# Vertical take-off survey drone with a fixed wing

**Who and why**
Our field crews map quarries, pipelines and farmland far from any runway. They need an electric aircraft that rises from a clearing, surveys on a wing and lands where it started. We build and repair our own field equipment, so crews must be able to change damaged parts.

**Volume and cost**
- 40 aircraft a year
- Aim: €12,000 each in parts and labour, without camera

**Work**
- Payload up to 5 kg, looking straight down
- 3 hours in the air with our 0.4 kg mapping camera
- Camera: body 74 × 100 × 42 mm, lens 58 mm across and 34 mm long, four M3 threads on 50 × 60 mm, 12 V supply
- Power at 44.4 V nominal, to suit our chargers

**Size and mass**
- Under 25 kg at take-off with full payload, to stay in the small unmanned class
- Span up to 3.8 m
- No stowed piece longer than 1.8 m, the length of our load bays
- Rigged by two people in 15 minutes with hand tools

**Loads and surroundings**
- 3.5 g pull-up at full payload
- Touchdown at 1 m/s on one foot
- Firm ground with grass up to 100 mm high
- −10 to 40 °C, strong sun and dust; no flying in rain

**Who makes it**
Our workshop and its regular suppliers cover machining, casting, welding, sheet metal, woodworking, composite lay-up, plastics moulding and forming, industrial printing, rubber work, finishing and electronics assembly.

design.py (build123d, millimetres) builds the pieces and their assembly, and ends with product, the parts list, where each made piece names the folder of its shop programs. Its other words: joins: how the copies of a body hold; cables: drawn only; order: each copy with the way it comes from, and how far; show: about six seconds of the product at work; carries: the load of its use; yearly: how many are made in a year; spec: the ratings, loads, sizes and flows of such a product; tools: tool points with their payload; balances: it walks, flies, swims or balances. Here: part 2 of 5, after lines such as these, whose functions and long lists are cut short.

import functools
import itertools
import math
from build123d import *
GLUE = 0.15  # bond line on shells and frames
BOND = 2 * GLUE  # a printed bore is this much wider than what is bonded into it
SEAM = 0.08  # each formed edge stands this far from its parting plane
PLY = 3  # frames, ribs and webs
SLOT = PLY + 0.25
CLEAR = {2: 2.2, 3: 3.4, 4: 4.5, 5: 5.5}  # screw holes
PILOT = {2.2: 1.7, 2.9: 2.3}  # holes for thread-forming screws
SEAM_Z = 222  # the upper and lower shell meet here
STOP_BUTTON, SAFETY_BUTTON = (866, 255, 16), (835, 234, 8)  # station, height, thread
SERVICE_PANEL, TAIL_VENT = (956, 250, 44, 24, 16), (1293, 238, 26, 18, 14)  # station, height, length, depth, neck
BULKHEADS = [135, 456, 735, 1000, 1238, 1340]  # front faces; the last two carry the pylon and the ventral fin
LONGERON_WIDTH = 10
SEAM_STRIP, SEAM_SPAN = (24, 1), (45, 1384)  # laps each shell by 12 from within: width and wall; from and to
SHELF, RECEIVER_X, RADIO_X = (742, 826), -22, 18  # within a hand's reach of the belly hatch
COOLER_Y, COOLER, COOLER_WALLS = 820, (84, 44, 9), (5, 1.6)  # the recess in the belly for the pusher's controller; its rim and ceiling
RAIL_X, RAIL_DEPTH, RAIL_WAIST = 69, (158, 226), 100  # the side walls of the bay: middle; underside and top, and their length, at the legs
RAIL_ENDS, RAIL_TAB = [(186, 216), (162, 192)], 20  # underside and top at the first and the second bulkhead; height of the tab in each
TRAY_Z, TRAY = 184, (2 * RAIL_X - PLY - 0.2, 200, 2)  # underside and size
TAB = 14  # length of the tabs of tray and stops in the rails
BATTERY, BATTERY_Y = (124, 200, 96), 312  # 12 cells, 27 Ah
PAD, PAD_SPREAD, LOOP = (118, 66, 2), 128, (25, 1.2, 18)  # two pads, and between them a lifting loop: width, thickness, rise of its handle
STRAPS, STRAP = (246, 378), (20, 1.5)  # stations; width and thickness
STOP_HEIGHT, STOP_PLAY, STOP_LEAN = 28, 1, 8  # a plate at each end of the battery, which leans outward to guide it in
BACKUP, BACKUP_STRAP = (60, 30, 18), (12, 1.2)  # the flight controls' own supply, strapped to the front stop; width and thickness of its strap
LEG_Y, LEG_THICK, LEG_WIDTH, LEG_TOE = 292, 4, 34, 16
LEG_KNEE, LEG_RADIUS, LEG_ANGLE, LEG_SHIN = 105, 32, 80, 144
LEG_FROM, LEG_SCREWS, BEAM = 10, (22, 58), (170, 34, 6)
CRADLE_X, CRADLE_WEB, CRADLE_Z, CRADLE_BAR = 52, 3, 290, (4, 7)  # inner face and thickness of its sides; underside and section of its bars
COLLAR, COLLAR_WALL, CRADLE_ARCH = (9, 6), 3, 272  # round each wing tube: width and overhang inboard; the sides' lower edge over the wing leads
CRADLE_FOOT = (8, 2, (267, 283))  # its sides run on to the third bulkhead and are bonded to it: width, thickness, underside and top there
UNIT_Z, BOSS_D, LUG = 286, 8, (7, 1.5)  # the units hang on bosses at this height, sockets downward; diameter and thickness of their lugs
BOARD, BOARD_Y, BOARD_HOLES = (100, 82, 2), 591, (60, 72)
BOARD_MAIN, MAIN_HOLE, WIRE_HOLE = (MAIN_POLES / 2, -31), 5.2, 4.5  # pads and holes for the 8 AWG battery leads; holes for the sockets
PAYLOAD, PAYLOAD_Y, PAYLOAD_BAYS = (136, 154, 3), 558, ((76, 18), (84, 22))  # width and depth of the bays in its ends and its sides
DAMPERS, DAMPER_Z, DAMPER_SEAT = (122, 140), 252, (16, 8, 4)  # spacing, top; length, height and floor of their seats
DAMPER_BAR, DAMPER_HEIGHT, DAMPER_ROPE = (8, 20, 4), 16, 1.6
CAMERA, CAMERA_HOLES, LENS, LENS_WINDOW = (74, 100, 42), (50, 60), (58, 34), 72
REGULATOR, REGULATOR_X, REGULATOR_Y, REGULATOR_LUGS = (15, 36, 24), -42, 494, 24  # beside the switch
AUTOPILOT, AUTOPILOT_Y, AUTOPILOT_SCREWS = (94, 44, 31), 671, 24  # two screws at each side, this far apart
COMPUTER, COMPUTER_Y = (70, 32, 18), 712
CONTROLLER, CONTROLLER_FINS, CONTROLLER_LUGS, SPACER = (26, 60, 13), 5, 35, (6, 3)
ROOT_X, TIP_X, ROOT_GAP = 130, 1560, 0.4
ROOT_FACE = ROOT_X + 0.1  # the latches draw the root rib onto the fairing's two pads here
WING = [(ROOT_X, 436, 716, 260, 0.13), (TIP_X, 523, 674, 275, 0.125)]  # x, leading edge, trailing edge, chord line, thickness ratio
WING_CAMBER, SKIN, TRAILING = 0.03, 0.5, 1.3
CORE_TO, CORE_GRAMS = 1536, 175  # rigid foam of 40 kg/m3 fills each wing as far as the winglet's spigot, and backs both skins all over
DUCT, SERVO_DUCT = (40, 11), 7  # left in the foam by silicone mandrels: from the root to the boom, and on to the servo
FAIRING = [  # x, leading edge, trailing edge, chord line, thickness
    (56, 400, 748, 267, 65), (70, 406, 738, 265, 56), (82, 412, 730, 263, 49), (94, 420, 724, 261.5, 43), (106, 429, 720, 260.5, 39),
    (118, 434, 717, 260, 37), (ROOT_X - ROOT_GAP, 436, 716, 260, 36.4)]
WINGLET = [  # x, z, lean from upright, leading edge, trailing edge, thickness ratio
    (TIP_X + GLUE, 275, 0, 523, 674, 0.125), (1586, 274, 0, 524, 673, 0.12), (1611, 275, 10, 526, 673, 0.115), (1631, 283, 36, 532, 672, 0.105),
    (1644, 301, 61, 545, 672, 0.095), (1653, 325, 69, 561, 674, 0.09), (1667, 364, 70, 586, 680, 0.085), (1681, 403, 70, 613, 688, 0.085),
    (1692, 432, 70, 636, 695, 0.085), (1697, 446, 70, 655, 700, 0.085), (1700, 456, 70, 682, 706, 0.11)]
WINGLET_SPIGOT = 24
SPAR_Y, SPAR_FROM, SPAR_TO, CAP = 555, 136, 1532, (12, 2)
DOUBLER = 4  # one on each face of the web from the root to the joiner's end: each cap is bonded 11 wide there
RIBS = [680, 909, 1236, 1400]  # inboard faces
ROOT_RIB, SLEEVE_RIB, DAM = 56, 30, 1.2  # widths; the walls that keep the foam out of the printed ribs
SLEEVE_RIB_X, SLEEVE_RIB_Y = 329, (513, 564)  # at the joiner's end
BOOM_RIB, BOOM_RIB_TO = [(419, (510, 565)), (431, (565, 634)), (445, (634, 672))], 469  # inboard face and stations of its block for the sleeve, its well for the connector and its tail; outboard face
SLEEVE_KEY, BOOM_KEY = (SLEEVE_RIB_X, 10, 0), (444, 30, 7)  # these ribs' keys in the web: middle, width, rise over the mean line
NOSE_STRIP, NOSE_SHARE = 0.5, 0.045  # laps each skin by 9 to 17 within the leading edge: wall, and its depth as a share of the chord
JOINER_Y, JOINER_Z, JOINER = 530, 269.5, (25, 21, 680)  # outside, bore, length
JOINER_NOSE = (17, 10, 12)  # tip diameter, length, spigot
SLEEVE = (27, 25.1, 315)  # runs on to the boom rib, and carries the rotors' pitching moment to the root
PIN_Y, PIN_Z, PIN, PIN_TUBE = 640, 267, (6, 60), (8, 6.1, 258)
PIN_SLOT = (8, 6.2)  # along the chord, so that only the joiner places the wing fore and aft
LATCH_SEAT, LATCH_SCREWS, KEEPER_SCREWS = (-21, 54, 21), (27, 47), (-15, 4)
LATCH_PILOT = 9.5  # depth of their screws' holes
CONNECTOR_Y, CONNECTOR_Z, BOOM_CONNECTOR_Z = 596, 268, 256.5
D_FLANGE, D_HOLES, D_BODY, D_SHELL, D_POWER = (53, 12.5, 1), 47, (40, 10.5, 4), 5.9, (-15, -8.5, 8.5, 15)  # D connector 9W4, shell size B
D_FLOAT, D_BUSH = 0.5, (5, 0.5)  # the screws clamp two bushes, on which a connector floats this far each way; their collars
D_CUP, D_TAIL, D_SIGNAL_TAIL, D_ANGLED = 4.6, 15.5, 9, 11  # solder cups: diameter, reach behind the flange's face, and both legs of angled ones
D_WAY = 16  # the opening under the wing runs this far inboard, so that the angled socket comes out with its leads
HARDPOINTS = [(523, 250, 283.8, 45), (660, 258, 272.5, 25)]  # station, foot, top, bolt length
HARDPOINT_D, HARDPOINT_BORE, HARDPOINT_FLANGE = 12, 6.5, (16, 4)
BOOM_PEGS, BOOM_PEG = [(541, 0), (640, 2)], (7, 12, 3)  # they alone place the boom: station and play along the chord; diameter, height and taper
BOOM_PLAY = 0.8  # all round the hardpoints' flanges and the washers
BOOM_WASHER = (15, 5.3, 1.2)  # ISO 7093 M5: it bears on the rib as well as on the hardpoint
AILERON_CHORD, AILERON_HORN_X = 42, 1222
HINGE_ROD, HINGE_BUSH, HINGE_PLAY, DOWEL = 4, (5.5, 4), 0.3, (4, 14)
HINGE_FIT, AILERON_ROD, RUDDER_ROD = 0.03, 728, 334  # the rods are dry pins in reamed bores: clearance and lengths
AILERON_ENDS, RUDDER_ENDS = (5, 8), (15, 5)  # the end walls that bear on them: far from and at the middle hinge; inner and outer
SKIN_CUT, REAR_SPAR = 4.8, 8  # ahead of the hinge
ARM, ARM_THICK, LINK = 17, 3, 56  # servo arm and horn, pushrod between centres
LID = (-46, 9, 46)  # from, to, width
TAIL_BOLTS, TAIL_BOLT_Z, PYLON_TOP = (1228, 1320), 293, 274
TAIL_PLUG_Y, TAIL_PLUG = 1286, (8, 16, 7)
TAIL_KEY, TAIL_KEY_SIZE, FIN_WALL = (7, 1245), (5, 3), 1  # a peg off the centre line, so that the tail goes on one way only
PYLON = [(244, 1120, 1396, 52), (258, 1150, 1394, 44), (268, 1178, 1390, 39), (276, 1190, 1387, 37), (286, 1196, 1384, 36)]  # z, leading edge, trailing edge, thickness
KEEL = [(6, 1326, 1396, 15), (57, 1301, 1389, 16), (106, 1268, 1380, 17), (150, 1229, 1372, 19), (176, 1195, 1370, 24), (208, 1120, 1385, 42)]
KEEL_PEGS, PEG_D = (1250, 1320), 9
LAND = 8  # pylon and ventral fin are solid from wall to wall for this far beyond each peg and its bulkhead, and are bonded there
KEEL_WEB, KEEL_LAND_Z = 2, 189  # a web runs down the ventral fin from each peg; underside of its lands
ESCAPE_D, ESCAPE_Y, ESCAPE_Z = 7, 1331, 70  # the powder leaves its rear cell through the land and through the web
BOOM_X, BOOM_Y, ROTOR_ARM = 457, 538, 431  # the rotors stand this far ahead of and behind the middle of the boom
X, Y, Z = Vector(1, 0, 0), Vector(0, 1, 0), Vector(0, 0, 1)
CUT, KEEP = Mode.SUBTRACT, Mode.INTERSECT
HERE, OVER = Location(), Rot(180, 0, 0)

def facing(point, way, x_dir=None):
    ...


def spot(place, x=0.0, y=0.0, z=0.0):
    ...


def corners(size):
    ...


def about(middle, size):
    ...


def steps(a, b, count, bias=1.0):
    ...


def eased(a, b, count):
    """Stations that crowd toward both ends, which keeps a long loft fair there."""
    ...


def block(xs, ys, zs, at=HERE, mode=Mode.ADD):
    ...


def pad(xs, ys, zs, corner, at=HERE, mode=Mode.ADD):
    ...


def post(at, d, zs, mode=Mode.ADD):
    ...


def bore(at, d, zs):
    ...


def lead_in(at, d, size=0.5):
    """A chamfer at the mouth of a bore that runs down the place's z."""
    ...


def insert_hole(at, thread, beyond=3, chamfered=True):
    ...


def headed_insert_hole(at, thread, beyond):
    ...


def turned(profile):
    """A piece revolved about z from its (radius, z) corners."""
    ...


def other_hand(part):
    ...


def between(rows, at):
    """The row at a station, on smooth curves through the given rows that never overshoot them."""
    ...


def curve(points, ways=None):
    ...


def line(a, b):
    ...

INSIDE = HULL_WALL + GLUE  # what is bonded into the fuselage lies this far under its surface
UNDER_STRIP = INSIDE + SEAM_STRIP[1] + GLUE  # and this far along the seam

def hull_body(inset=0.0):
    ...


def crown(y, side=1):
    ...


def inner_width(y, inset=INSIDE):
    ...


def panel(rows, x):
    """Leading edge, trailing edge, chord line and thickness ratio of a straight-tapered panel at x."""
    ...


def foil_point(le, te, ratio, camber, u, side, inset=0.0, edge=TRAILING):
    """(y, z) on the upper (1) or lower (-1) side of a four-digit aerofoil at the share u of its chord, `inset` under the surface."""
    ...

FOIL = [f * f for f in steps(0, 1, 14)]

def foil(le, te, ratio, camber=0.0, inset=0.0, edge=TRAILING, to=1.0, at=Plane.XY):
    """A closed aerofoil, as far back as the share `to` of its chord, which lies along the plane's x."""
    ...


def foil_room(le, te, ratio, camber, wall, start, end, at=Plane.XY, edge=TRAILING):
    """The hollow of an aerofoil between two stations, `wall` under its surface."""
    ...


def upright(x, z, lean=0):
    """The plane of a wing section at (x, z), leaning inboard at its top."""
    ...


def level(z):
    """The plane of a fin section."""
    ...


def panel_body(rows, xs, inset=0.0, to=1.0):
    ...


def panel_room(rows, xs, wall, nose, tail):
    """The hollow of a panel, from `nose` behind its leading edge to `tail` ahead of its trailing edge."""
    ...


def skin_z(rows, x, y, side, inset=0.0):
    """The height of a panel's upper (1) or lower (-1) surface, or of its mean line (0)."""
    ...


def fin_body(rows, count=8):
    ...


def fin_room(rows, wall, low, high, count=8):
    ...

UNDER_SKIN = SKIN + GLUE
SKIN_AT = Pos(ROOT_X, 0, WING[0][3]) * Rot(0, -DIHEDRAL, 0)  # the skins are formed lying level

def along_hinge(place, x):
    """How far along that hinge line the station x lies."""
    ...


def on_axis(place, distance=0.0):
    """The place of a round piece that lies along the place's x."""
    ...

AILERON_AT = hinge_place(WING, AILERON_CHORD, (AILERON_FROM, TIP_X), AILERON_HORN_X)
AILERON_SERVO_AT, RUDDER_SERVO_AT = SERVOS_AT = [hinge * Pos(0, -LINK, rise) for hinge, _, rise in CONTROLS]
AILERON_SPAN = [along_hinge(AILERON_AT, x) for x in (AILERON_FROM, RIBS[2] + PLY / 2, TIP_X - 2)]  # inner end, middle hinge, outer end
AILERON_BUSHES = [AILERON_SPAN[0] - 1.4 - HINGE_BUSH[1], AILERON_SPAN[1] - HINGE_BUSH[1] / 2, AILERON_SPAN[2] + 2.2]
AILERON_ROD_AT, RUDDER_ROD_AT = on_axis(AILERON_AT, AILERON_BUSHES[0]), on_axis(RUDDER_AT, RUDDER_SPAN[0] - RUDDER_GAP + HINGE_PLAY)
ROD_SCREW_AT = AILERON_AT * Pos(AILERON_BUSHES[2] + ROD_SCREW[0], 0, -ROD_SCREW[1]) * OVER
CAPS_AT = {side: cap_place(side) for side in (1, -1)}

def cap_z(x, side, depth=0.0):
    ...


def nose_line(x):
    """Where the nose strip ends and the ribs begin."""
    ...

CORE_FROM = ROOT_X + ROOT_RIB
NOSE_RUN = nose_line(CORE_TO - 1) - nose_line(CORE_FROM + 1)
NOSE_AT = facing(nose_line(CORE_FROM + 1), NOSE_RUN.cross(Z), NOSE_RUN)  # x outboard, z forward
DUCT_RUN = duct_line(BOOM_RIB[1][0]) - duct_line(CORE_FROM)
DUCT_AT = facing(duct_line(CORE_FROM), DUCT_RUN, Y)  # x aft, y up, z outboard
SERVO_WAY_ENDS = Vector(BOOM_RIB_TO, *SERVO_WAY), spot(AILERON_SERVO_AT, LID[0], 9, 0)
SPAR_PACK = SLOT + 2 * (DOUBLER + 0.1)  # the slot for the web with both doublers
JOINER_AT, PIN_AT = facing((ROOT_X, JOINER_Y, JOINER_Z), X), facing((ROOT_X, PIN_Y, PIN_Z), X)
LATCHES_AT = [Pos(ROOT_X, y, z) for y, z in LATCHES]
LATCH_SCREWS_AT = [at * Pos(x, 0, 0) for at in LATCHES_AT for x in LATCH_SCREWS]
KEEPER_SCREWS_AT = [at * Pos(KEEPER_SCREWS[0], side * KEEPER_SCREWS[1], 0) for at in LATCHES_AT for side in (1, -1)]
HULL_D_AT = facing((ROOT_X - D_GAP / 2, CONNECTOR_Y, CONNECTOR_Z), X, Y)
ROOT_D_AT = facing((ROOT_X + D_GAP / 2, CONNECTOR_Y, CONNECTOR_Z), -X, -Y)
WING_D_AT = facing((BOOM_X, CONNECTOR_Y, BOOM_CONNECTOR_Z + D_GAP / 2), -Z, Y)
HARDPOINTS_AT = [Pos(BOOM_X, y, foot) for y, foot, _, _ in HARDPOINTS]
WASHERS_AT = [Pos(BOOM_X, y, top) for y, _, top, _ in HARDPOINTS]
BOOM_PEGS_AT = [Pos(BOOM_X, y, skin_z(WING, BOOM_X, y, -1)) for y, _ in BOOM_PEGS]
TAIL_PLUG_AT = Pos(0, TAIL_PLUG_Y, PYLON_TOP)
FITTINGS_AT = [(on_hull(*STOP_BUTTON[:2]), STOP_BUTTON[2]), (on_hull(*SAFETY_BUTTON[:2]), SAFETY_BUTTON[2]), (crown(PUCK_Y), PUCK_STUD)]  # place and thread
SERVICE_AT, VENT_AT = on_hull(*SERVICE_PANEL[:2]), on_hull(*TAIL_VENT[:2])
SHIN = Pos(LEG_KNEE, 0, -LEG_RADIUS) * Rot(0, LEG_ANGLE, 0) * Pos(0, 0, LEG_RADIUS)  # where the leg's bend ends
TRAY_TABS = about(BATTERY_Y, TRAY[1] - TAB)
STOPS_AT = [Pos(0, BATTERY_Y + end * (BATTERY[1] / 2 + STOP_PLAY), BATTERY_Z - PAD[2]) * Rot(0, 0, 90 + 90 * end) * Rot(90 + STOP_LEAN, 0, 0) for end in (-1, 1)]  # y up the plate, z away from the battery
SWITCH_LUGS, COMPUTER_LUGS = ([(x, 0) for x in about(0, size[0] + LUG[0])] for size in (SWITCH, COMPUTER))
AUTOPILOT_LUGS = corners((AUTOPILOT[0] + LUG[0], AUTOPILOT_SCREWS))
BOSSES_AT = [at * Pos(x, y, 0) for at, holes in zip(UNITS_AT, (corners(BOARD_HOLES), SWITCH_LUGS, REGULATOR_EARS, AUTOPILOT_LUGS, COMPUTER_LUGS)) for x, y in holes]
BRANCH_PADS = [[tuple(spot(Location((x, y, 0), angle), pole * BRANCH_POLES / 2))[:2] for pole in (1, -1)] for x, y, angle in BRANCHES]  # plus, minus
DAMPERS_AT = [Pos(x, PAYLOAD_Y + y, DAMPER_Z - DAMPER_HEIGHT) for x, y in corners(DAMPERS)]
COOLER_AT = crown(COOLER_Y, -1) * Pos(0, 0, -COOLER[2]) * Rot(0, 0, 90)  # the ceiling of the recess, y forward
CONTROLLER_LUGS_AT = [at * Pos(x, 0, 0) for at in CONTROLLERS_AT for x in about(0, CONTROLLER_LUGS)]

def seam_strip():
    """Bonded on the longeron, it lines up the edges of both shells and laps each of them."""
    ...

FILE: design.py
def seam_notches():
    """For the safety button's nut and the vent's neck: place and diameter."""
    return [(facing(at.position, X), d) for at, d in ((FITTINGS_AT[1][0], SAFETY_BUTTON[2] + 6), (VENT_AT, TAIL_VENT[4] + 4))]


def make_left_seam_strip():
    with BuildPart() as p:
        add(seam_strip())
        for at, d in seam_notches():
            bore(at, d, (-14, 14))
    return p.part


def make_right_seam_strip():
    return other_hand(seam_strip())


def make_longeron():
    """Lies behind the seam strip, and keeps the frames apart."""
    stations = steps(*SEAM_SPAN, 36, 1.3)
    outer = [(inner_width(y, UNDER_STRIP) - 0.05, y) for y in stations]
    inner = [(inner_width(y) - LONGERON_WIDTH + 1.25, y) for y in stations]
    with BuildPart() as p:
        with BuildSketch():
            with BuildLine():
                Spline(*outer)
                Spline(*inner)
                Line(outer[0], inner[0])
                Line(outer[-1], inner[-1])
            make_face()
        extrude(amount=PLY, dir=Z)
    return p.part


def make_rear_shelf():
    """Carries the receiver and the radio."""
    front, back = SHELF
    with BuildPart() as p:
        with BuildSketch() as plan:
            Polygon(*((side * (inner_width(y) - 2), y) for side, y in ((1, front), (1, back), (-1, back), (-1, front))), align=None)
            fillet(plan.vertices(), 3)
            with Locations((0, (front + back) / 2)):
                with GridLocations(52, 32, 2, 2):
                    Circle(8, mode=CUT)
        extrude(amount=PLY)
    return p.part


def make_controller_seat():
    """Lines the recess in the belly, in which the pusher's controller stands with its fins in the airstream."""
    (length, width, depth), (rim, ceiling) = COOLER, COOLER_WALLS
    with BuildPart() as p:
        pad(about(0, width + 2 * rim), about(0, length + 2 * rim), (-ceiling, depth + 2), 8, COOLER_AT)
        add(hull_body(INSIDE), mode=KEEP)
        pad(about(0, width), about(0, length), (0, depth + 2), 4, COOLER_AT, CUT)
        for end in (1, -1):  # the leads and their plugs pass here, and air for the fuselage
            block(about(0, CONTROLLER[0]), about(end * length / 2, 16), (-ceiling - 1, depth - 3), COOLER_AT, CUT)
        for at in CONTROLLER_LUGS_AT[-2:]:
            post(at, BOSS_D, (-7, -1))
            insert_hole(at, 3, 2)
    return p.part


def make_battery_rail():
    """The leg beam passes through it, and bears on the deep wood over its window. In the flat: x is the station, y the height."""
    front, back, (low, high), waist = BULKHEADS[0] + PLY + 0.1, BULKHEADS[1] - 0.1, RAIL_DEPTH, about(LEG_Y, RAIL_WAIST)
    with BuildPart() as p:
        with BuildSketch():
            Polygon((front, RAIL_ENDS[0][0]), *((y, low) for y in waist), *((back, z) for z in RAIL_ENDS[1]), (STOPS_AT[1].position.Y + 12, RAIL_ENDS[0][1]),
                    *((y, high) for y in waist[::-1]), (front, RAIL_ENDS[0][1]), align=None)
            with Locations(*((y, sum(zs) / 2) for y, zs in zip((front, back), RAIL_ENDS))):
                Rectangle(2 * PLY, RAIL_TAB)
            with Locations((LEG_Y, TRAY_Z + 0.05)):
                Rectangle(BEAM[1] + 0.25, BEAM[2] + LEG_THICK + 0.35, align=(Align.CENTER, Align.MAX), mode=CUT)
            with Locations(*((y, TRAY_Z + 0.1 + TRAY[2] / 2) for y in TRAY_TABS)):
                Rectangle(TAB + 0.25, TRAY[2] + 0.25, mode=CUT)
            for at, lean in zip(STOPS_AT, (STOP_LEAN, -STOP_LEAN)):
                with Locations(tuple(spot(at, 0, STOP_HEIGHT / 2, PLY / 2))[1:]):
                    Rectangle(SLOT, TAB + 0.25, rotation=lean, mode=CUT)
        extrude(amount=PLY)
    return p.part


def make_battery_stop():
    width, thick = BACKUP_STRAP
    with BuildPart() as p:
        with BuildSketch():
            with Locations((0, STOP_HEIGHT / 2)):
                Rectangle(TRAY[0], STOP_HEIGHT)
                Rectangle(2 * RAIL_X + PLY, TAB)
                with GridLocations(BACKUP[0] + thick, 0, 2, 1):  # for the backup supply's strap
                    SlotOverall(width + 4, 3, rotation=90, mode=CUT)
        extrude(amount=PLY)
    return p.part


def make_battery_tray():
    with BuildPart() as p:
        with BuildSketch():
            Rectangle(*TRAY[:2])
            with Locations(*((0, y - BATTERY_Y) for y in TRAY_TABS)):
                Rectangle(2 * RAIL_X + PLY, TAB)
            with Locations(*((side * TRAY[0] / 2, y - BATTERY_Y) for side in (1, -1) for y in STRAPS)):
                RectangleRounded(TRAY[0] - BATTERY[0] + 2, 2 * (STRAPS[0] - TRAY_TABS[0]) - TAB, 2.5, mode=CUT)
            with Locations(*((side * x, LEG_Y - BATTERY_Y) for side in (1, -1) for x in LEG_SCREWS)):
                Circle(5, mode=CUT)
            for y, length in ((-62, 48), (44, 84)):
                with Locations((0, y)):
                    RectangleRounded(56, length, 10, mode=CUT)
        extrude(amount=TRAY[2])
    return p.part


BEAM_POCKETS = [(side * sum(LEG_SCREWS) / 2, 20) for side in (1, -1)]  # middle and length
BEAM_POCKET = (22, 4, 3.5)  # width, depth, corner


def make_leg_beam():
    with BuildPart() as p:
        with BuildSketch():
            RectangleRounded(*BEAM[:2], 4)
            with Locations(*((side * x, 0) for side in (1, -1) for x in LEG_SCREWS)):
                Circle(CLEAR[4] / 2, mode=CUT)
        extrude(amount=BEAM[2])
        for x, length in BEAM_POCKETS:
            pad(about(x, length), about(0, BEAM_POCKET[0]), (BEAM[2] - BEAM_POCKET[1], BEAM[2]), BEAM_POCKET[2], mode=CUT)
    return p.part


def shin_outline():
    half = [(0, LEG_WIDTH / 2), (LEG_SHIN - 14, LEG_TOE / 2), (LEG_SHIN, LEG_TOE / 2)]
    return [*((x, -y) for x, y in half), *half[::-1]]


def make_leg():
    with BuildPart() as p:
        block((LEG_FROM, LEG_KNEE), about(0, LEG_WIDTH), (0, LEG_THICK))
        revolve(p.faces().sort_by(Axis.X)[-1], Axis((LEG_KNEE, 0, -LEG_RADIUS), Y), LEG_ANGLE)
        with BuildSketch(SHIN):
            Polygon(*shin_outline(), align=None)
        extrude(amount=LEG_THICK)
        for x in LEG_SCREWS:
            bore(Pos(x, 0, 0), 4, (0, LEG_THICK))
    return p.part


def connector_seat(at, depth=D_TAIL + 1):
    """The recess, window and screw holes of a D connector, with room for it to float."""
    pad(about(0, D_FLANGE[0] + 2 * D_FLOAT), about(0, D_FLANGE[1] + 2 * D_FLOAT), (-D_FLANGE[2], 10), 1, at, CUT)
    block(about(0, D_BODY[0] + 2 * D_FLOAT), about(0, D_BODY[1] + 2 * D_FLOAT), (-depth, 0), at, CUT)
    for x in about(0, D_HOLES):
        bore(at * Pos(x, 0, 0), PILOT[2.2], (-8, 0))


def latch_seats():
    for at in LATCHES_AT:
        block(LATCH_SEAT[:2], about(0, LATCH_SEAT[2]), (0, 20), at, CUT)


@functools.cache
def make_left_fairing():
    """Blends the wing into the fuselage, and takes the joiner, the connector and the latch keepers."""
    face = ROOT_X - ROOT_GAP
    with BuildPart() as room:
        add(Solid.make_loft([foil_room(le, te, t / (te - le), WING_CAMBER, 1.6, le + 6, te - 26, upright(x, z)) for x in steps(FAIRING[0][0] + 1, face - 2.5, 6) for le, te, z, t in [between(FAIRING, x)]]))
        bore(JOINER_AT, JOINER[0] + 5, (-80, 0))
        bore(PIN_AT, PIN_TUBE[0] + 4, (-80, 0))
        block(about(0, D_FLANGE[0] + 4), (-30, 30), (-8.5, 5), HULL_D_AT, CUT)
        for at in LATCHES_AT:
            block((LATCH_SEAT[0] - 2, 0), about(0, LATCH_SEAT[2] + 4), (-LATCH_PILOT - 3, 20), at, CUT)
    with BuildPart() as p:
        add(Solid.make_loft([foil(le, te, t / (te - le), WING_CAMBER, at=upright(x, z)) for x, le, te, z, t in FAIRING]))
        add(room.part, mode=CUT)
        add(hull_body(-GLUE), mode=CUT)
        for at, d in ((JOINER_AT, JOINER[0] + BOND), (PIN_AT, PIN_TUBE[0] + BOND)):
            post(at, d + 5, (-2, ROOT_FACE - ROOT_X))
            bore(at, d, (-80, 1))
            lead_in(at * Pos(0, 0, ROOT_FACE - ROOT_X), d, 0.4)
        connector_seat(HULL_D_AT)
        latch_seats()
        for at in KEEPER_SCREWS_AT:
            bore(at, PILOT[2.9], (-LATCH_PILOT, 0))
    return p.part


def make_right_fairing():
    return other_hand(make_left_fairing())


def make_joiner_nose():
    """Leads the wing's sleeve onto the joiner."""
    (tip, length, spigot), outer, inner = JOINER_NOSE, JOINER[0] / 2 - 0.2, (JOINER[1] - BOND) / 2
    return turned([(tip / 2 - 1.5, length), (inner - 1.5, 0), (inner - 1.5, -spigot), (inner - 0.5, -spigot), (inner, 0.5 - spigot), (inner, 0), (outer, 0), (outer, 1), (tip / 2, length)])


def tail_plug_pocket(zs):
    block(about(0, TAIL_PLUG[0] + 0.3), about(0, TAIL_PLUG[1] + 0.3), zs, TAIL_PLUG_AT, CUT)


def lands(pegs):
    """From and to: each takes in a peg and one of the last two bulkheads."""
    return [(min(peg, y) - LAND, max(peg, y + PLY) + LAND) for peg, y in zip(pegs, BULKHEADS[-2:])]


def make_pylon():
    with BuildPart() as room:
        add(fin_room(PYLON, 2, PYLON[0][0] + 1, PYLON_TOP - 2, 3))
        for ys in lands(TAIL_BOLTS):
            block((-30, 30), ys, (SEAM_Z, PYLON_TOP), mode=CUT)
        block((-30, 30), about(0, TAIL_PLUG[1] + 4), (-TAIL_PLUG[2], 0), TAIL_PLUG_AT, CUT)
    with BuildPart() as p:
        add(fin_body(PYLON, 5))
        block((-40, 40), (1100, 1400), (PYLON_TOP, 300), mode=CUT)
        add(room.part, mode=CUT)
        add(hull_body(-GLUE), mode=CUT)
        for y in TAIL_BOLTS:  # the bosses go on into the fuselage as pegs
            post(Pos(0, y, PYLON_TOP), PEG_D, (-16, 0))
            headed_insert_hole(Pos(0, y, PYLON_TOP), 4, 10)
        tail_plug_pocket((-12, 1))
        d, height = TAIL_KEY_SIZE
        add(turned([(0, -1), (d / 2, -1), (d / 2, height - 0.8), (d / 2 - 0.8, height), (0, height)]).moved(Pos(*TAIL_KEY, PYLON_TOP)))
    return p.part


def make_ventral_fin():
    """The rear foot."""
    with BuildPart() as room:
        add(fin_room(KEEL, 1.3, KEEL[0][0] + 3, KEEL[-1][0] - 1))
        block((-30, 30), (1100, 1205), (0, SEAM_Z), mode=CUT)
        for y, ys in zip(KEEL_PEGS, lands(KEEL_PEGS)):
            block((-30, 30), about(y, KEEL_WEB), (0, SEAM_Z), mode=CUT)
            block((-30, 30), ys, (KEEL_LAND_Z, SEAM_Z), mode=CUT)
    with BuildPart() as p:
        add(fin_body(KEEL))
        add(room.part, mode=CUT)
        bore(Pos(0, ESCAPE_Y, 0), ESCAPE_D, (KEEL_LAND_Z - 1, SEAM_Z))
        bore(facing((0, KEEL_PEGS[1], ESCAPE_Z), Y), ESCAPE_D, about(0, 2 * KEEL_WEB))
        add(hull_body(-GLUE), mode=CUT)
        for y in KEEL_PEGS:
            post(Pos(0, y, crown(y, -1).position.Z), PEG_D, (-10, 4))
    return p.part


def make_tail_shoe():
    z, le, te, t = KEEL[0]
    with BuildPart() as p:
        with BuildSketch():
            with BuildLine():
                add(foil(le - 1, te + 1, (t + 2) / (te - le), edge=6, at=level(0)))
            make_face()
        extrude(amount=z, dir=Z)
    return p.part


def hull_plate(at, size):
    """A bezel that lies on the fuselage, with a neck through its wall."""
    length, depth, neck = size
    with BuildPart() as p:
        pad(about(0, length), about(0, depth), (-4, 1.6), 3, at)
        add(hull_body(-GLUE), mode=CUT)
        post(at, neck, (-4, 1))
    return p.part


def make_service_panel():
    with BuildPart() as p:
        add(hull_plate(SERVICE_AT, SERVICE_PANEL[2:]))
        block(about(0, 11.2), about(0, 6.2), (-5, 2), SERVICE_AT, CUT)
    return p.part


def make_tail_vent():
    with BuildPart() as p:
        add(hull_plate(VENT_AT, TAIL_VENT[2:]))
        for x, depth in ((-3.4, 6), (0, 10), (3.4, 6)):
            block(about(x, 2.2), about(0, depth), (-5, 2), VENT_AT, CUT)
    return p.part


# ================================================================ avionics cradle
def cradle_side():
    """In the flat: x is the station, y the height."""
    (front, rear), half, top = about(PAYLOAD_Y, DAMPERS[1]), DAMPER_SEAT[0] / 2, CRADLE_Z + CRADLE_BAR[1]
    end, shoulder = PIN_Y + PIN_TUBE[0] / 2 + COLLAR_WALL, JOINER_Y + JOINER[0] / 2
    with BuildSketch() as s:
        Polygon((front - half, DAMPER_Z), (JOINER_Y, DAMPER_Z), (shoulder + 14, CRADLE_ARCH), (rear - half - 4, CRADLE_ARCH), (rear - half, DAMPER_Z), (rear + half, DAMPER_Z),
                (end, PIN_Z - 4), (end, top), (front - half, top), align=None)
        with Locations((front + 9, CRADLE_ARCH + 5)):
            Circle(10, mode=CUT)
        with Locations((BOARD_Y, (CRADLE_ARCH + top) / 2)):
            with GridLocations(18, 0, 3, 1):
                Circle(6, mode=CUT)
    return s.sketch


def cradle_top(y):
    """The top of the cradle's tail, which falls with the fuselage."""
    start, top = PAYLOAD_Y + (DAMPERS[1] + DAMPER_SEAT[0]) / 2, CRADLE_Z + CRADLE_BAR[1]
    return top + (CRADLE_FOOT[2][1] - top) * (y - start) / (BULKHEADS[2] - GLUE - start)


def cradle_tail():
    """A deep web on each side carries the autopilot between the pin tube and the third bulkhead. In the flat: x is the station, y the height."""
    start, end = PAYLOAD_Y + (DAMPERS[1] + DAMPER_SEAT[0]) / 2, BULKHEADS[2] - GLUE
    with BuildSketch() as s:
        Polygon((start, PIN_Z - PIN_TUBE[0] / 2 - COLLAR_WALL), (end, CRADLE_FOOT[2][0]), (end, cradle_top(end)), (start, cradle_top(start)), align=None)
    return s.sketch


def cradle_rib(x, y):
    """Half of the rib through the bosses at x and y, with a knee on the web. In the flat: x across, y up."""
    inner, outer, top, knee = CRADLE_X + CRADLE_WEB, CRADLE_X + 2 * CRADLE_WEB, CRADLE_Z + CRADLE_BAR[1], UNIT_Z - 10
    with BuildSketch() as s:
        Polygon((0, CRADLE_Z), (x, CRADLE_Z), (x, UNIT_Z), (x + BOSS_D / 2, UNIT_Z), (inner, knee), (outer, knee), (outer, cradle_top(y + CRADLE_BAR[0] / 2)), (x, top), (0, top), align=None)
    return s.sketch


def cradle_bars():
    """In plan: a bar through each pair of bosses of board and regulator, and the links that carry the switch."""
    side, front, link = CRADLE_X + CRADLE_WEB - CRADLE_BAR[0] / 2, about(REGULATOR_Y, REGULATOR_LUGS), SWITCH_LUGS[1][0]
    runs = [*(((0, y), (side, y)) for y in (*front, *about(BOARD_Y, BOARD_HOLES[1]))), ((link, front[0]), (link, front[1]))]
    with BuildSketch() as s:
        for a, b in runs:
            SlotCenterPoint(((a[0] + b[0]) / 2, (a[1] + b[1]) / 2), b, CRADLE_BAR[0])
        mirror(about=Plane.YZ)
    return s.sketch


def make_cradle():
    """Bonded on both wing tubes and to the third bulkhead. The units hang from its bars, so that they are unplugged and unscrewed from below, and no lead passes over a tube."""
    (length, height, floor), (collar, overhang) = DAMPER_SEAT, COLLAR
    outer, end = CRADLE_X + 2 * CRADLE_WEB, BULKHEADS[2] - GLUE
    with BuildPart() as p:
        with BuildSketch(Plane.YZ.offset(CRADLE_X)):
            add(cradle_side())
        extrude(amount=CRADLE_WEB)
        with BuildSketch(Plane.YZ.offset(CRADLE_X + CRADLE_WEB)):
            add(cradle_tail())
        extrude(amount=CRADLE_WEB)
        block((outer - CRADLE_FOOT[0], outer), (end - CRADLE_FOOT[1], end), CRADLE_FOOT[2])
        for x, y in (*((AUTOPILOT_LUGS[0][0], y) for y in about(AUTOPILOT_Y, AUTOPILOT_SCREWS)), (COMPUTER_LUGS[1][0], COMPUTER_Y)):
            with BuildSketch(Plane.XZ.offset(-y)):
                add(cradle_rib(x, y))
            extrude(amount=CRADLE_BAR[0] / 2, both=True)
        for y, z, d, width in ((JOINER_Y, JOINER_Z, JOINER[0], collar), (PIN_Y, PIN_Z, PIN_TUBE[0], collar + CRADLE_WEB)):
            at = on_axis(Pos(CRADLE_X - overhang, y, z))
            post(at, d + 2 * COLLAR_WALL, (0, width))
            bore(at, d + BOND, (-1, width + 1))
            for mouth in (at * OVER, at * Pos(0, 0, width)):
                lead_in(mouth, d + BOND)
        for at in DAMPERS_AT[:2]:
            seat = at * Pos(0, 0, DAMPER_HEIGHT)
            block((CRADLE_X + 1 - DAMPERS[0] / 2, 6), about(0, length), (0, height), seat)
            bore(seat, CLEAR[3], (-1, floor))
            bore(seat, 7, (floor, height + 1))
        mirror(about=Plane.YZ)
        extrude(cradle_bars().moved(Pos(0, 0, CRADLE_Z)), CRADLE_BAR[1], dir=Z)
        for at in BOSSES_AT:
            post(at, BOSS_D, (UNIT_Z - CRADLE_Z - CRADLE_BAR[1] + 1, 0))
            insert_hole(at, 3, 2)
    return p.part


def make_payload_plate():
    (end_width, end_depth), (side_width, side_depth) = PAYLOAD_BAYS
    with BuildPart() as p:
        with BuildSketch():
            RectangleRounded(*PAYLOAD[:2], 7)
            with Locations(*corners(DAMPERS), *corners(CAMERA_HOLES)):
                Circle(CLEAR[3] / 2, mode=CUT)
            with GridLocations(0, PAYLOAD[1], 1, 2):
                RectangleRounded(end_width, 2 * end_depth, 10, mode=CUT)
            with GridLocations(PAYLOAD[0], 0, 2, 1):
                RectangleRounded(2 * side_depth, side_width, 10, mode=CUT)
            with GridLocations(28, 0, 3, 1):
                SlotOverall(44, 18, rotation=90, mode=CUT)
        extrude(amount=PAYLOAD[2])
    return p.part


def make_battery_pad():
    with BuildPart() as p:
        with BuildSketch():
            RectangleRounded(*PAD[:2], 4)
        extrude(amount=PAD[2])
    return p.part


def make_power_board():
    with BuildPart() as p:
        with BuildSketch():
            RectangleRounded(*BOARD[:2], 3)
            with Locations(*corners(BOARD_HOLES)):
                Circle(1.6, mode=CUT)
            with Locations(*((side * BOARD_MAIN[0], BOARD_MAIN[1]) for side in (1, -1))):
                Circle(MAIN_HOLE / 2, mode=CUT)
            with Locations(*itertools.chain(*BRANCH_PADS)):
                Circle(WIRE_HOLE / 2, mode=CUT)
        extrude(amount=BOARD[2])
    return p.part


# ================================================================ wing
def skin_curve(x, side, inset=0.0):
    """One side of the wing's section, as the skin lies level with its root at x = 0."""
    le, te, _, ratio = panel(WING, x)
    p = [Vector(x - ROOT_X, *foil_point(le, te, ratio, WING_CAMBER, u, side, inset)) for u in FOIL]
    return curve(p, [Z * (2 * p[1].Z - p[2].Z / 2), (p[-1] * 3 - p[-2] * 4 + p[-3]) / 2])


def skin_openings(side):
    """What is routed out of the upper (1) or lower (-1) skin, in plan."""
    def plan(at):
        p, heading = (SKIN_AT.inverse() * at).position, Plane(at).x_dir
        return Location((p.X, p.Y, 0), math.degrees(math.atan2(heading.Y, heading.X)))
    with BuildSketch() as s:
        with Locations(plan(AILERON_AT) * Pos(AILERON_SPAN[0] - 1, -SKIN_CUT)):
            RectangleRounded(700, 80, 2.2, align=Align.MIN)
        for y, foot, top, _ in HARDPOINTS:
            with Locations(plan(Pos(BOOM_X, y, top if side > 0 else foot))):
                Circle(BOOM_WASHER[0] / 2 + BOOM_PLAY if side > 0 else HARDPOINT_FLANGE[0] / 2 + 0.3)
        if side > 0:
            with Locations(*(plan(at) for at in LATCHES_AT)):
                RectangleRounded(2 * LATCH_SEAT[1] + 1, LATCH_SEAT[2] + 1, 2.2)
        else:
            with Locations(plan(Pos(BOOM_X + (D_FLANGE[1] / 2 + 1.5 - D_WAY) / 2, CONNECTOR_Y, WING_D_AT.position.Z))):
                RectangleRounded(D_FLANGE[1] / 2 + 1.5 + D_WAY, D_FLANGE[0] + 3, 2.2)
            for at, (_, play) in zip(BOOM_PEGS_AT, BOOM_PEGS):
                with Locations(plan(at)):
                    Circle((BOOM_PEG[0] + play) / 2 + 1.5)
            with Locations(plan(AILERON_SERVO_AT) * Pos(sum(LID[:2]) / 2, 0)):
                RectangleRounded(LID[1] - LID[0] + 1.2, LID[2] + 1.2, 4.6)
    return s.sketch


@functools.cache
def wing_skin(side):
    sections = []
    for x in steps(ROOT_X, TIP_X - GLUE, 8):
        o, i = skin_curve(x, side), skin_curve(x, side, SKIN)
        sections.append(Wire([o, line(o @ 1, i @ 1), i, line(i @ 0, o @ 0)]))
    with BuildPart() as p:
        add(Solid.make_loft(sections))
        block((-1, TIP_X), (400, 560), about(0, 2 * SEAM), mode=CUT)
        extrude(skin_openings(side), 40, both=True, mode=CUT)
    return p.part


def make_left_upper_skin():
    return wing_skin(1)


def make_left_lower_skin():
    return wing_skin(-1)


def make_right_upper_skin():
    return other_hand(wing_skin(1))


def make_right_lower_skin():
    return other_hand(wing_skin(-1))

def hinge_at(x):
    """Where the aileron's hinge line crosses the station x."""
    return spot(AILERON_AT, along_hinge(AILERON_AT, x))


def rib_windows(k, inset=0.0, at=Plane.XY):
    """Ahead of the spar and behind it. The foam runs through them."""
    x = RIBS[k] + PLY / 2
    le, te, z, ratio = panel(WING, x)
    last = hinge_at(x).Y - REAR_SPAR - PLY / 2 - 6 if k else te - 50
    return [Face(foil_room(le, te, ratio, WING_CAMBER, UNDER_SKIN + 3.5 + inset, a + inset, b - inset, at.shift_origin(at.from_local_coords((0, z, 0)))))
            for a, b in ((nose_line(x).Y + 6, SPAR_Y - 11), (SPAR_Y + 11, last)) if b - a > 10]


def rib(k):
    """In the flat: x is the station, y the height."""
    x = RIBS[k] + PLY / 2
    le, te, z, ratio = panel(WING, x)
    flat, hinge = Plane((0, z, 0)), hinge_at(x)
    spar = hinge.Y - REAR_SPAR - PLY / 2
    end = (te - 14, te - 14, hinge.Y, spar - PLY / 2 - GLUE)[k]
    with BuildPart() as p:
        with BuildSketch():
            add(Face(foil(le, te, ratio, WING_CAMBER, UNDER_SKIN, to=(end - le) / (te - le), at=flat)))
            with Locations((nose_line(x).Y + BOND, z)):
                Rectangle(30, 40, align=(Align.MAX, Align.CENTER), mode=CUT)
            add(rib_windows(k), mode=CUT)
            for side in (1, -1):
                p_cap = Plane(CAPS_AT[side])
                with Locations(Location((SPAR_Y, cap_z(x, side), 0), math.degrees(math.atan(p_cap.y_dir.Z / p_cap.y_dir.Y)))):
                    Rectangle(CAP[0] + 0.3, 2 * CAP[1] + 0.3, mode=CUT)
            with Locations((SPAR_Y, skin_z(WING, x, SPAR_Y, 0) - 0.1)):
                Rectangle(SLOT, 30, align=(Align.CENTER, Align.MIN), mode=CUT)
            if k == 2:  # the tongue of the middle hinge
                with Locations((hinge.Y, hinge.Z)):
                    Circle(4.8)
                with Locations((spar, hinge.Z + 1)):
                    Rectangle(SLOT + 0.15, 30, align=(Align.CENTER, Align.MIN), mode=CUT)
            if k in (1, 2):
                with Locations((hinge.Y, hinge.Z)):
                    Circle(HINGE_BUSH[0] / 2 + 0.12, mode=CUT)
        extrude(amount=PLY, dir=Z)
    return p.part


def make_rib_a():
    return rib(0)


def make_rib_b():
    return rib(1)


def make_rib_c():
    return rib(2)


def make_rib_d():
    return rib(3)


def between_caps(inboard, outboard):
    """In the flat: x is the span, y the height."""
    return [(x, cap_z(x, side, CAP[1] + GLUE)) for x, side in ((inboard, -1), (outboard, -1), (outboard, 1), (inboard, 1))]


def spar_notch(x, width, rise):
    with Locations((x, skin_z(WING, x, SPAR_Y, 0) + rise + 0.1)):
        Rectangle(width, 30, align=(Align.CENTER, Align.MAX), mode=CUT)


def make_spar_web():
    """Half-lapped over each rib."""
    with BuildPart() as p:
        with BuildSketch():
            Polygon(*between_caps(SPAR_FROM, SPAR_TO), align=None)
            for x, width, rise in (*((x, width + BOND, rise) for x, width, rise in (SLEEVE_KEY, BOOM_KEY)), *((r + PLY / 2, SLOT, 0) for r in RIBS)):
                spar_notch(x, width, rise)
        extrude(amount=PLY)
    return p.part


def make_web_doubler():
    """Bonded to the web, to both caps, and into the two ribs that hand the wing's moment to the joiner."""
    x, width, rise = SLEEVE_KEY
    with BuildPart() as p:
        with BuildSketch():
            Polygon(*between_caps(SPAR_FROM, SLEEVE_RIB_X + SLEEVE_RIB / 2), align=None)
            spar_notch(x, width + BOND, rise + 0.15)
        extrude(amount=DOUBLER)
    return p.part


def make_rear_spar():
    """Closes the wing ahead of the aileron. In the flat: x along the hinge, y up from it."""
    def edge(x, side):
        s = along_hinge(AILERON_AT, x)
        p = spot(AILERON_AT, s, -REAR_SPAR)
        heights = [skin_z(WING, p.X, p.Y - dy, side, UNDER_SKIN) - p.Z for dy in (0, PLY)]
        return s, side * min(side * h for h in heights)
    a, b = RIBS[1] + PLY + 0.5, TIP_X - 0.5
    with BuildPart() as p:
        with BuildSketch():
            Polygon(edge(a, -1), edge(b, -1), edge(b, 1), edge(a, 1), align=None)
            with Locations((AILERON_SPAN[1] + 0.3, 1.2)):
                Rectangle(SLOT + 0.15, 30, align=(Align.CENTER, Align.MAX), mode=CUT)
        extrude(amount=PLY)
    return p.part


def spar_slots(xs):
    """The seats of both spar caps."""
    for side in (1, -1):
        block((xs[0] - SPAR_FROM, xs[1] - SPAR_FROM), about(0, CAP[0] + 0.3), (-CAP[1] - 0.15, 5), CAPS_AT[side], CUT)


def half_lap(x, key, rise, slot):
    """A printed rib takes the web on both faces, with a key in the web's notch."""
    block(about(x, 80), about(SPAR_Y, slot), (skin_z(WING, x, SPAR_Y, 0) + rise - 0.1, 300), mode=CUT)
    for side in (1, -1):
        block(about(x + side * (key / 2 + 10), 20), about(SPAR_Y, slot), (200, 300), mode=CUT)
    spar_slots(about(x, 80))


def duct():
    """The way of the leads from the root to the boom."""
    pad(about(0, DUCT[0]), about(0, DUCT[1]), (-2 * DAM, DUCT_RUN.length + 2 * DAM), 3, DUCT_AT, CUT)


@functools.cache
def make_left_root_rib():
    """Ties the spar to the sleeve, and takes the incidence pin, the connector and the latches."""
    face, end = ROOT_FACE, CORE_FROM
    with BuildPart() as room:
        add(panel_room(WING, (face + 2.5, end - DAM), UNDER_SKIN + 1.4, 4, 32))
        bore(JOINER_AT, SLEEVE[0] + 4, (0, 80))
        bore(PIN_AT, PIN_SLOT[0] + 4, (0, PIN[1] / 2 + 3))
        block((0, ROOT_X + PIN[1] / 2 + 3), about(PIN_Y, 2), (200, 300), mode=CUT)
        block((0, 300), (JOINER_Y, SPAR_Y), (JOINER_Z - 2, 300), mode=CUT)
        block((0, 300), about(SPAR_Y, CAP[0] + 4), (200, 300), mode=CUT)
        block(about(0, D_FLANGE[0] + 4), (-30, 30), (-8.5, 5), ROOT_D_AT, CUT)
        for at in LATCHES_AT:
            block((0, 80), about(0, LATCH_SEAT[2] + 4), (-2, 20), at, CUT)
        for at in LATCH_SCREWS_AT:
            bore(at, 8, (-LATCH_PILOT - 3, 0))
    with BuildPart() as p:
        add(panel_body(WING, (face, end), UNDER_SKIN, 0.94))
        add(room.part, mode=CUT)
        bore(JOINER_AT, SLEEVE[0] + BOND, (0, 80))
        lead_in(JOINER_AT * Pos(0, 0, face - ROOT_X) * OVER, SLEEVE[0] + BOND)
        bore(on_axis(Pos(face, JOINER_Y - 55, JOINER_Z - 5)), 16, (-1, 3))  # lets the powder out
        with BuildSketch(Plane((ROOT_X, PIN_Y, PIN_Z), Y, X)):
            SlotOverall(*PIN_SLOT)
        extrude(amount=PIN[1] / 2 + 4, mode=CUT)
        lead_in(PIN_AT * Pos(0, 0, face - ROOT_X) * OVER, PIN_SLOT[1], 0.8)
        block((SPAR_FROM - GLUE, 300), about(SPAR_Y, SPAR_PACK), (200, 300), mode=CUT)
        spar_slots((SPAR_FROM - GLUE, 300))
        connector_seat(ROOT_D_AT)
        duct()
        latch_seats()
        for at in LATCH_SCREWS_AT:
            bore(at, PILOT[2.9], (-LATCH_PILOT, 0))
    return p.part


def make_right_root_rib():
    return other_hand(make_left_root_rib())


@functools.cache
def make_left_sleeve_rib():
    """Ties the sleeve to the spar where the joiner ends."""
    with BuildPart() as p:
        add(panel_body(WING, about(SLEEVE_RIB_X, SLEEVE_RIB), UNDER_SKIN, 0.94))
        block((0, 600), SLEEVE_RIB_Y, (200, 300), mode=KEEP)
        bore(JOINER_AT, SLEEVE[0] + BOND, (0, 300))
        lead_in(JOINER_AT * Pos(0, 0, SLEEVE_RIB_X - SLEEVE_RIB / 2 - ROOT_X) * OVER, SLEEVE[0] + BOND)
        half_lap(*SLEEVE_KEY, SPAR_PACK)
    return p.part


def make_right_sleeve_rib():
    return other_hand(make_left_sleeve_rib())


def boom_rib_plan(grow=0.0):
    with BuildSketch() as plan:
        Polygon(*((x, y) for x, ys in BOOM_RIB[::-1] for y in ys[::-1]), (BOOM_RIB_TO, BOOM_RIB[0][1][0]), (BOOM_RIB_TO, BOOM_RIB[-1][1][1]), align=None)
        if grow:
            offset(amount=grow, kind=Kind.INTERSECTION)
    return plan.sketch


@functools.cache
def make_left_boom_rib():
    """Takes the boom's two pegs, its hardpoints and its connector, and hands their moment to the sleeve."""
    (socket, _), (well, (front, rear)), _ = BOOM_RIB
    d, height, _ = BOOM_PEG
    with BuildPart() as room:
        add(panel_room(WING, (well + DAM, BOOM_RIB_TO - 2), UNDER_SKIN + 1.6, 8, 38))
        block((0, 600), (front, rear - 2), (200, 300), mode=KEEP)
        block(about(0, D_FLANGE[0] + 4), (-D_ANGLED, 20), (-D_FLANGE[2] - 7, 10), WING_D_AT, CUT)
    with BuildPart() as p:
        add(panel_body(WING, (socket - 1, BOOM_RIB_TO + 1), UNDER_SKIN, 0.94))
        extrude(boom_rib_plan(), 400, dir=Z, mode=KEEP)
        add(room.part, mode=CUT)
        bore(JOINER_AT, SLEEVE[0] + BOND, (0, ROOT_FACE - ROOT_X + SLEEVE[2] + 0.3))
        lead_in(JOINER_AT * Pos(0, 0, socket - ROOT_X) * OVER, SLEEVE[0] + BOND)
        for at, seat in zip(HARDPOINTS_AT, WASHERS_AT):
            post(seat, BOOM_WASHER[0], (-3, 0))
            bore(seat, BOOM_WASHER[0] + 2 * BOOM_PLAY, (0, 10))
            bore(at, HARDPOINT_D + BOND, (0, 50))
            bore(at, HARDPOINT_FLANGE[0] + 0.4, (-5, HARDPOINT_FLANGE[1]))
            lead_in(at * Pos(0, 0, HARDPOINT_FLANGE[1]) * OVER, HARDPOINT_D + BOND)
        for at, (_, play) in zip(BOOM_PEGS_AT, BOOM_PEGS):  # a round hole in front, a slot behind
            for y in {-play / 2, play / 2}:
                bore(at * Pos(0, y, 0), d + BOND, (0, height + 0.5))
                lead_in(at * Pos(0, y, SKIN) * OVER, d + BOND, 1)
            if play:
                block(about(0, d + BOND), about(0, play), (0, height + 0.5), at, CUT)
        half_lap(*BOOM_KEY, SLOT)
        connector_seat(WING_D_AT, 12)
        block(about(0, D_BODY[0] - 2), (-D_WAY, 0), (-12, 5), WING_D_AT, CUT)  # for its angled contacts
        duct()
        bore(on_axis(Pos(SERVO_WAY_ENDS[0])), SERVO_DUCT, (-3, 1))
    return p.part


def make_right_boom_rib():
    return other_hand(make_left_boom_rib())


def nose_form(inset):
    """The wing's nose at a depth under its surface, as the nose strip lies."""
    return panel_body(WING, (CORE_FROM - 10, CORE_TO + 10), inset, 0.9).moved(NOSE_AT.inverse())


@functools.cache
def make_left_nose_strip():
    """A channel within the leading edge, which both skins are bonded onto."""
    with BuildPart() as p:
        block((0, NOSE_RUN.length), about(0, 60), (0, 30))
        add(nose_form(UNDER_SKIN), mode=KEEP)
        add(nose_form(UNDER_SKIN + NOSE_STRIP), mode=CUT)
    return p.part


def make_right_nose_strip():
    return other_hand(make_left_nose_strip())


@functools.cache
def make_left_wing_core():
    """Poured in stages from the tip, while the wing stands clamped between its two forming tools."""
    skin, xs, (way_in, way_out) = 0.05, (CORE_FROM + 0.05, CORE_TO), SERVO_WAY_ENDS
    with BuildPart() as p:
        add(panel_body(WING, xs, SKIN + skin, 0.98))
        block((-10, NOSE_RUN.length + 10), about(0, 60), (-GLUE, 30), NOSE_AT, CUT)
        add(panel_body(WING, xs, UNDER_SKIN + NOSE_STRIP + skin, 0.2))
        for k, x in enumerate(RIBS):
            block(about(x + PLY / 2, PLY + 2 * skin), (nose_line(x).Y - BOND, 800), (200, 300), mode=CUT)
            for window in rib_windows(k, skin, upright(x - 1, 0)):
                extrude(window, PLY + 2, dir=X)
        block(about(SLEEVE_RIB_X, SLEEVE_RIB + 2 * skin), (SLEEVE_RIB_Y[0] - skin, SLEEVE_RIB_Y[1] + skin), (200, 300), mode=CUT)
        extrude(boom_rib_plan(skin), 400, dir=Z, mode=CUT)
        bore(JOINER_AT, SLEEVE[0] + 2 * skin, (0, SLEEVE[2]))
        block((0, SLEEVE_RIB_X), about(SPAR_Y, SPAR_PACK), (200, 300), mode=CUT)
        block((0, SPAR_TO + skin), about(SPAR_Y, PLY + 2 * skin), (200, 300), mode=CUT)
        spar_slots((SPAR_FROM, SPAR_TO + skin))
        block((along_hinge(AILERON_AT, RIBS[1] + PLY / 2), 400), (-REAR_SPAR - PLY - skin, 80), (-20, 20), AILERON_AT, CUT)
        bore(AILERON_ROD_AT, HINGE_BUSH[0] + 1, (-1, 2))
        pad((LID[0] - 1, LID[1] + 1), about(0, LID[2] + 1), (-20, 20), 4, AILERON_SERVO_AT, CUT)
        duct()
        bore(facing(way_in, way_out - way_in), SERVO_DUCT, (-1, (way_out - way_in).length + 1))
    return p.part


def make_right_wing_core():
    return other_hand(make_left_wing_core())


def hardpoint_profile(k):
    (_, foot, top, _), (flange, thick), r = HARDPOINTS[k], HARDPOINT_FLANGE, HARDPOINT_D / 2
    return [(HARDPOINT_BORE / 2, 0), (flange / 2, 0), (flange / 2, thick), (r, thick), (r, top - foot - 0.5), (r - 0.5, top - foot), (HARDPOINT_BORE / 2, top - foot)]


def make_front_hardpoint():
    return turned(hardpoint_profile(0))


def make_rear_hardpoint():
    return turned(hardpoint_profile(1))


def incidence_pin_profile():
    r, length = PIN[0] / 2, PIN[1]
    return [(0, 0), (r - 0.5, 0), (r, 0.5), (r, length - 4), (r - 1, length), (0, length)]


def make_incidence_pin():
    return turned(incidence_pin_profile())


def bush_seat(hinge, start):
    bore(on_axis(hinge, start), HINGE_BUSH[0] + BOND, (-0.1, HINGE_BUSH[1] + 0.1))


@functools.cache
def make_left_winglet():
    runs = [0, *itertools.accumulate(math.dist(a[:2], b[:2]) for a, b in zip(WINGLET, WINGLET[1:]))]

    def section(run):
        x, z, lean, le, te, ratio = between([(r, *row) for r, row in zip(runs, WINGLET)], run)
        return le, te, ratio, WING_CAMBER * (1 - lean / 90), upright(x, z, lean)
    le, te, z, ratio = panel(WING, TIP_X)
    face, inboard = WINGLET[0][0], -Plane(AILERON_AT).x_dir
    rooms = [foil_room(a, b, t, camber, 1.15, a + 6, a + min(0.64 + run / 2500, 0.7) * (b - a), at) for run in eased(2, runs[7], 16) for a, b, t, camber, at in [section(run)]]
    with BuildPart() as p:
        add(Solid.make_loft([foil(a, b, t, camber, at=at) for a, b, t, camber, at in map(section, eased(0, runs[-1], 24))]))
        extrude(Face(foil(le, te, ratio, WING_CAMBER, UNDER_SKIN, to=0.62, at=upright(face + 1, z))), WINGLET_SPIGOT, dir=inboard)
        add(Solid.make_loft(rooms), mode=CUT)
        extrude(Face(foil_room(le, te, ratio, WING_CAMBER, UNDER_SKIN + 1.5, le + 8, le + 0.58 * (te - le), upright(face + 4, z))), WINGLET_SPIGOT + 6, dir=inboard, mode=CUT)
        bore(on_axis(AILERON_AT, AILERON_BUSHES[2]), HINGE_BUSH[0] + BOND, (-2, HINGE_BUSH[1] + 0.5))
        post(ROD_SCREW_AT, BOSS_D, (-4, 0))
        bore(AILERON_ROD_AT, HINGE_ROD + BOND, (0, AILERON_ROD + 20))  # the rod is drawn out this way
        insert_hole(ROD_SCREW_AT, 3, 2)
    return p.part


def make_right_winglet():
    return other_hand(make_left_winglet())


# ================================================================ control surfaces
def surface(rows, hinge, chord, span, closed, horn):
    """A hollow control surface about its hinge line. closed: the thickness of its inner and outer end wall."""
    def section(s, wall=0.0):
        p = spot(hinge, s)
        r = (skin_z(rows, p.X, p.Y, 1) - skin_z(rows, p.X, p.Y, -1)) / 2 * Plane(hinge).z_dir.Z
        tail = Vector(s, chord, panel(rows, p.X)[2] - p.Z)
        way = (tail - Vector(s, 0, 0)).normalized()
        up, slope = X.cross(way), (r - 0.8) / chord
        length = (r - wall - 0.5) / slope if wall else chord
        top, bottom = (Vector(s, 0, 0) + (up * side * math.sqrt(1 - slope ** 2) + way * slope) * (r - wall) for side in (1, -1))
        a, b = (Vector(s, 0, 0) + way * length + up * side * (0.5 if wall else 0.8) for side in (1, -1))
        return Wire([Edge.make_three_point_arc(top, Vector(s, 0, 0) - way * (r - wall), bottom), line(bottom, b), line(b, a), line(a, top)])
    webs = steps(span[0] + closed[0] - 0.75, span[1] - closed[1] + 0.75, 4)
    with BuildPart() as p:
        add(Solid.make_loft([section(s) for s in span], True))
        for a, b in zip(webs, webs[1:]):
            add(Solid.make_loft([section(s, 0.9) for s in (a + 0.75, b - 0.75)], True), mode=CUT)
        if horn:
            with BuildSketch(Plane.YZ):
                Polygon((-2.5, 1 - ARM), (2, -1.5 - ARM), (17, -2.4), (17, -1), (3.5, -1), align=None)
                with Locations((0, -ARM)):
                    Circle(3)
                    Circle(CLEAR[2] / 2, mode=CUT)
            extrude(amount=ARM_THICK, dir=-X)
        bore(on_axis(HERE), HINGE_ROD, (span[0] - 1, span[1] + 1))
        bore(on_axis(HERE), HINGE_ROD + 0.6, (span[0] + closed[0] + 1, span[1] - closed[1] - 1))  # the inner webs don't touch the rod
        bore(on_axis(Pos(0, 9, -0.8 if rows is WING else 0)), DOWEL[0] + BOND, (span[0] - 1, span[1] + 1))  # lets the powder out, and takes the dowel
    return p.part


def aileron_half(span, closed, horn):
    with BuildPart() as p:
        add(surface(WING, AILERON_AT, AILERON_CHORD, span, closed, horn))
        block(about(AILERON_SPAN[1], HINGE_BUSH[1] + 2 * HINGE_PLAY), (-10, 5.8), (-10, 10), mode=CUT)
    return p.part


INNER_AILERON = (AILERON_SPAN[0], AILERON_SPAN[1] - 0.05), AILERON_ENDS  # span and end walls
OUTER_AILERON = (AILERON_SPAN[1] + 0.05, AILERON_SPAN[2]), AILERON_ENDS[::-1]


@functools.cache
def make_left_inner_aileron():
    return aileron_half(*INNER_AILERON, True)


@functools.cache
def make_left_outer_aileron():
    return aileron_half(*OUTER_AILERON, False)


def make_right_inner_aileron():
    return other_hand(make_left_inner_aileron())


def make_right_outer_aileron():
    return other_hand(make_left_outer_aileron())
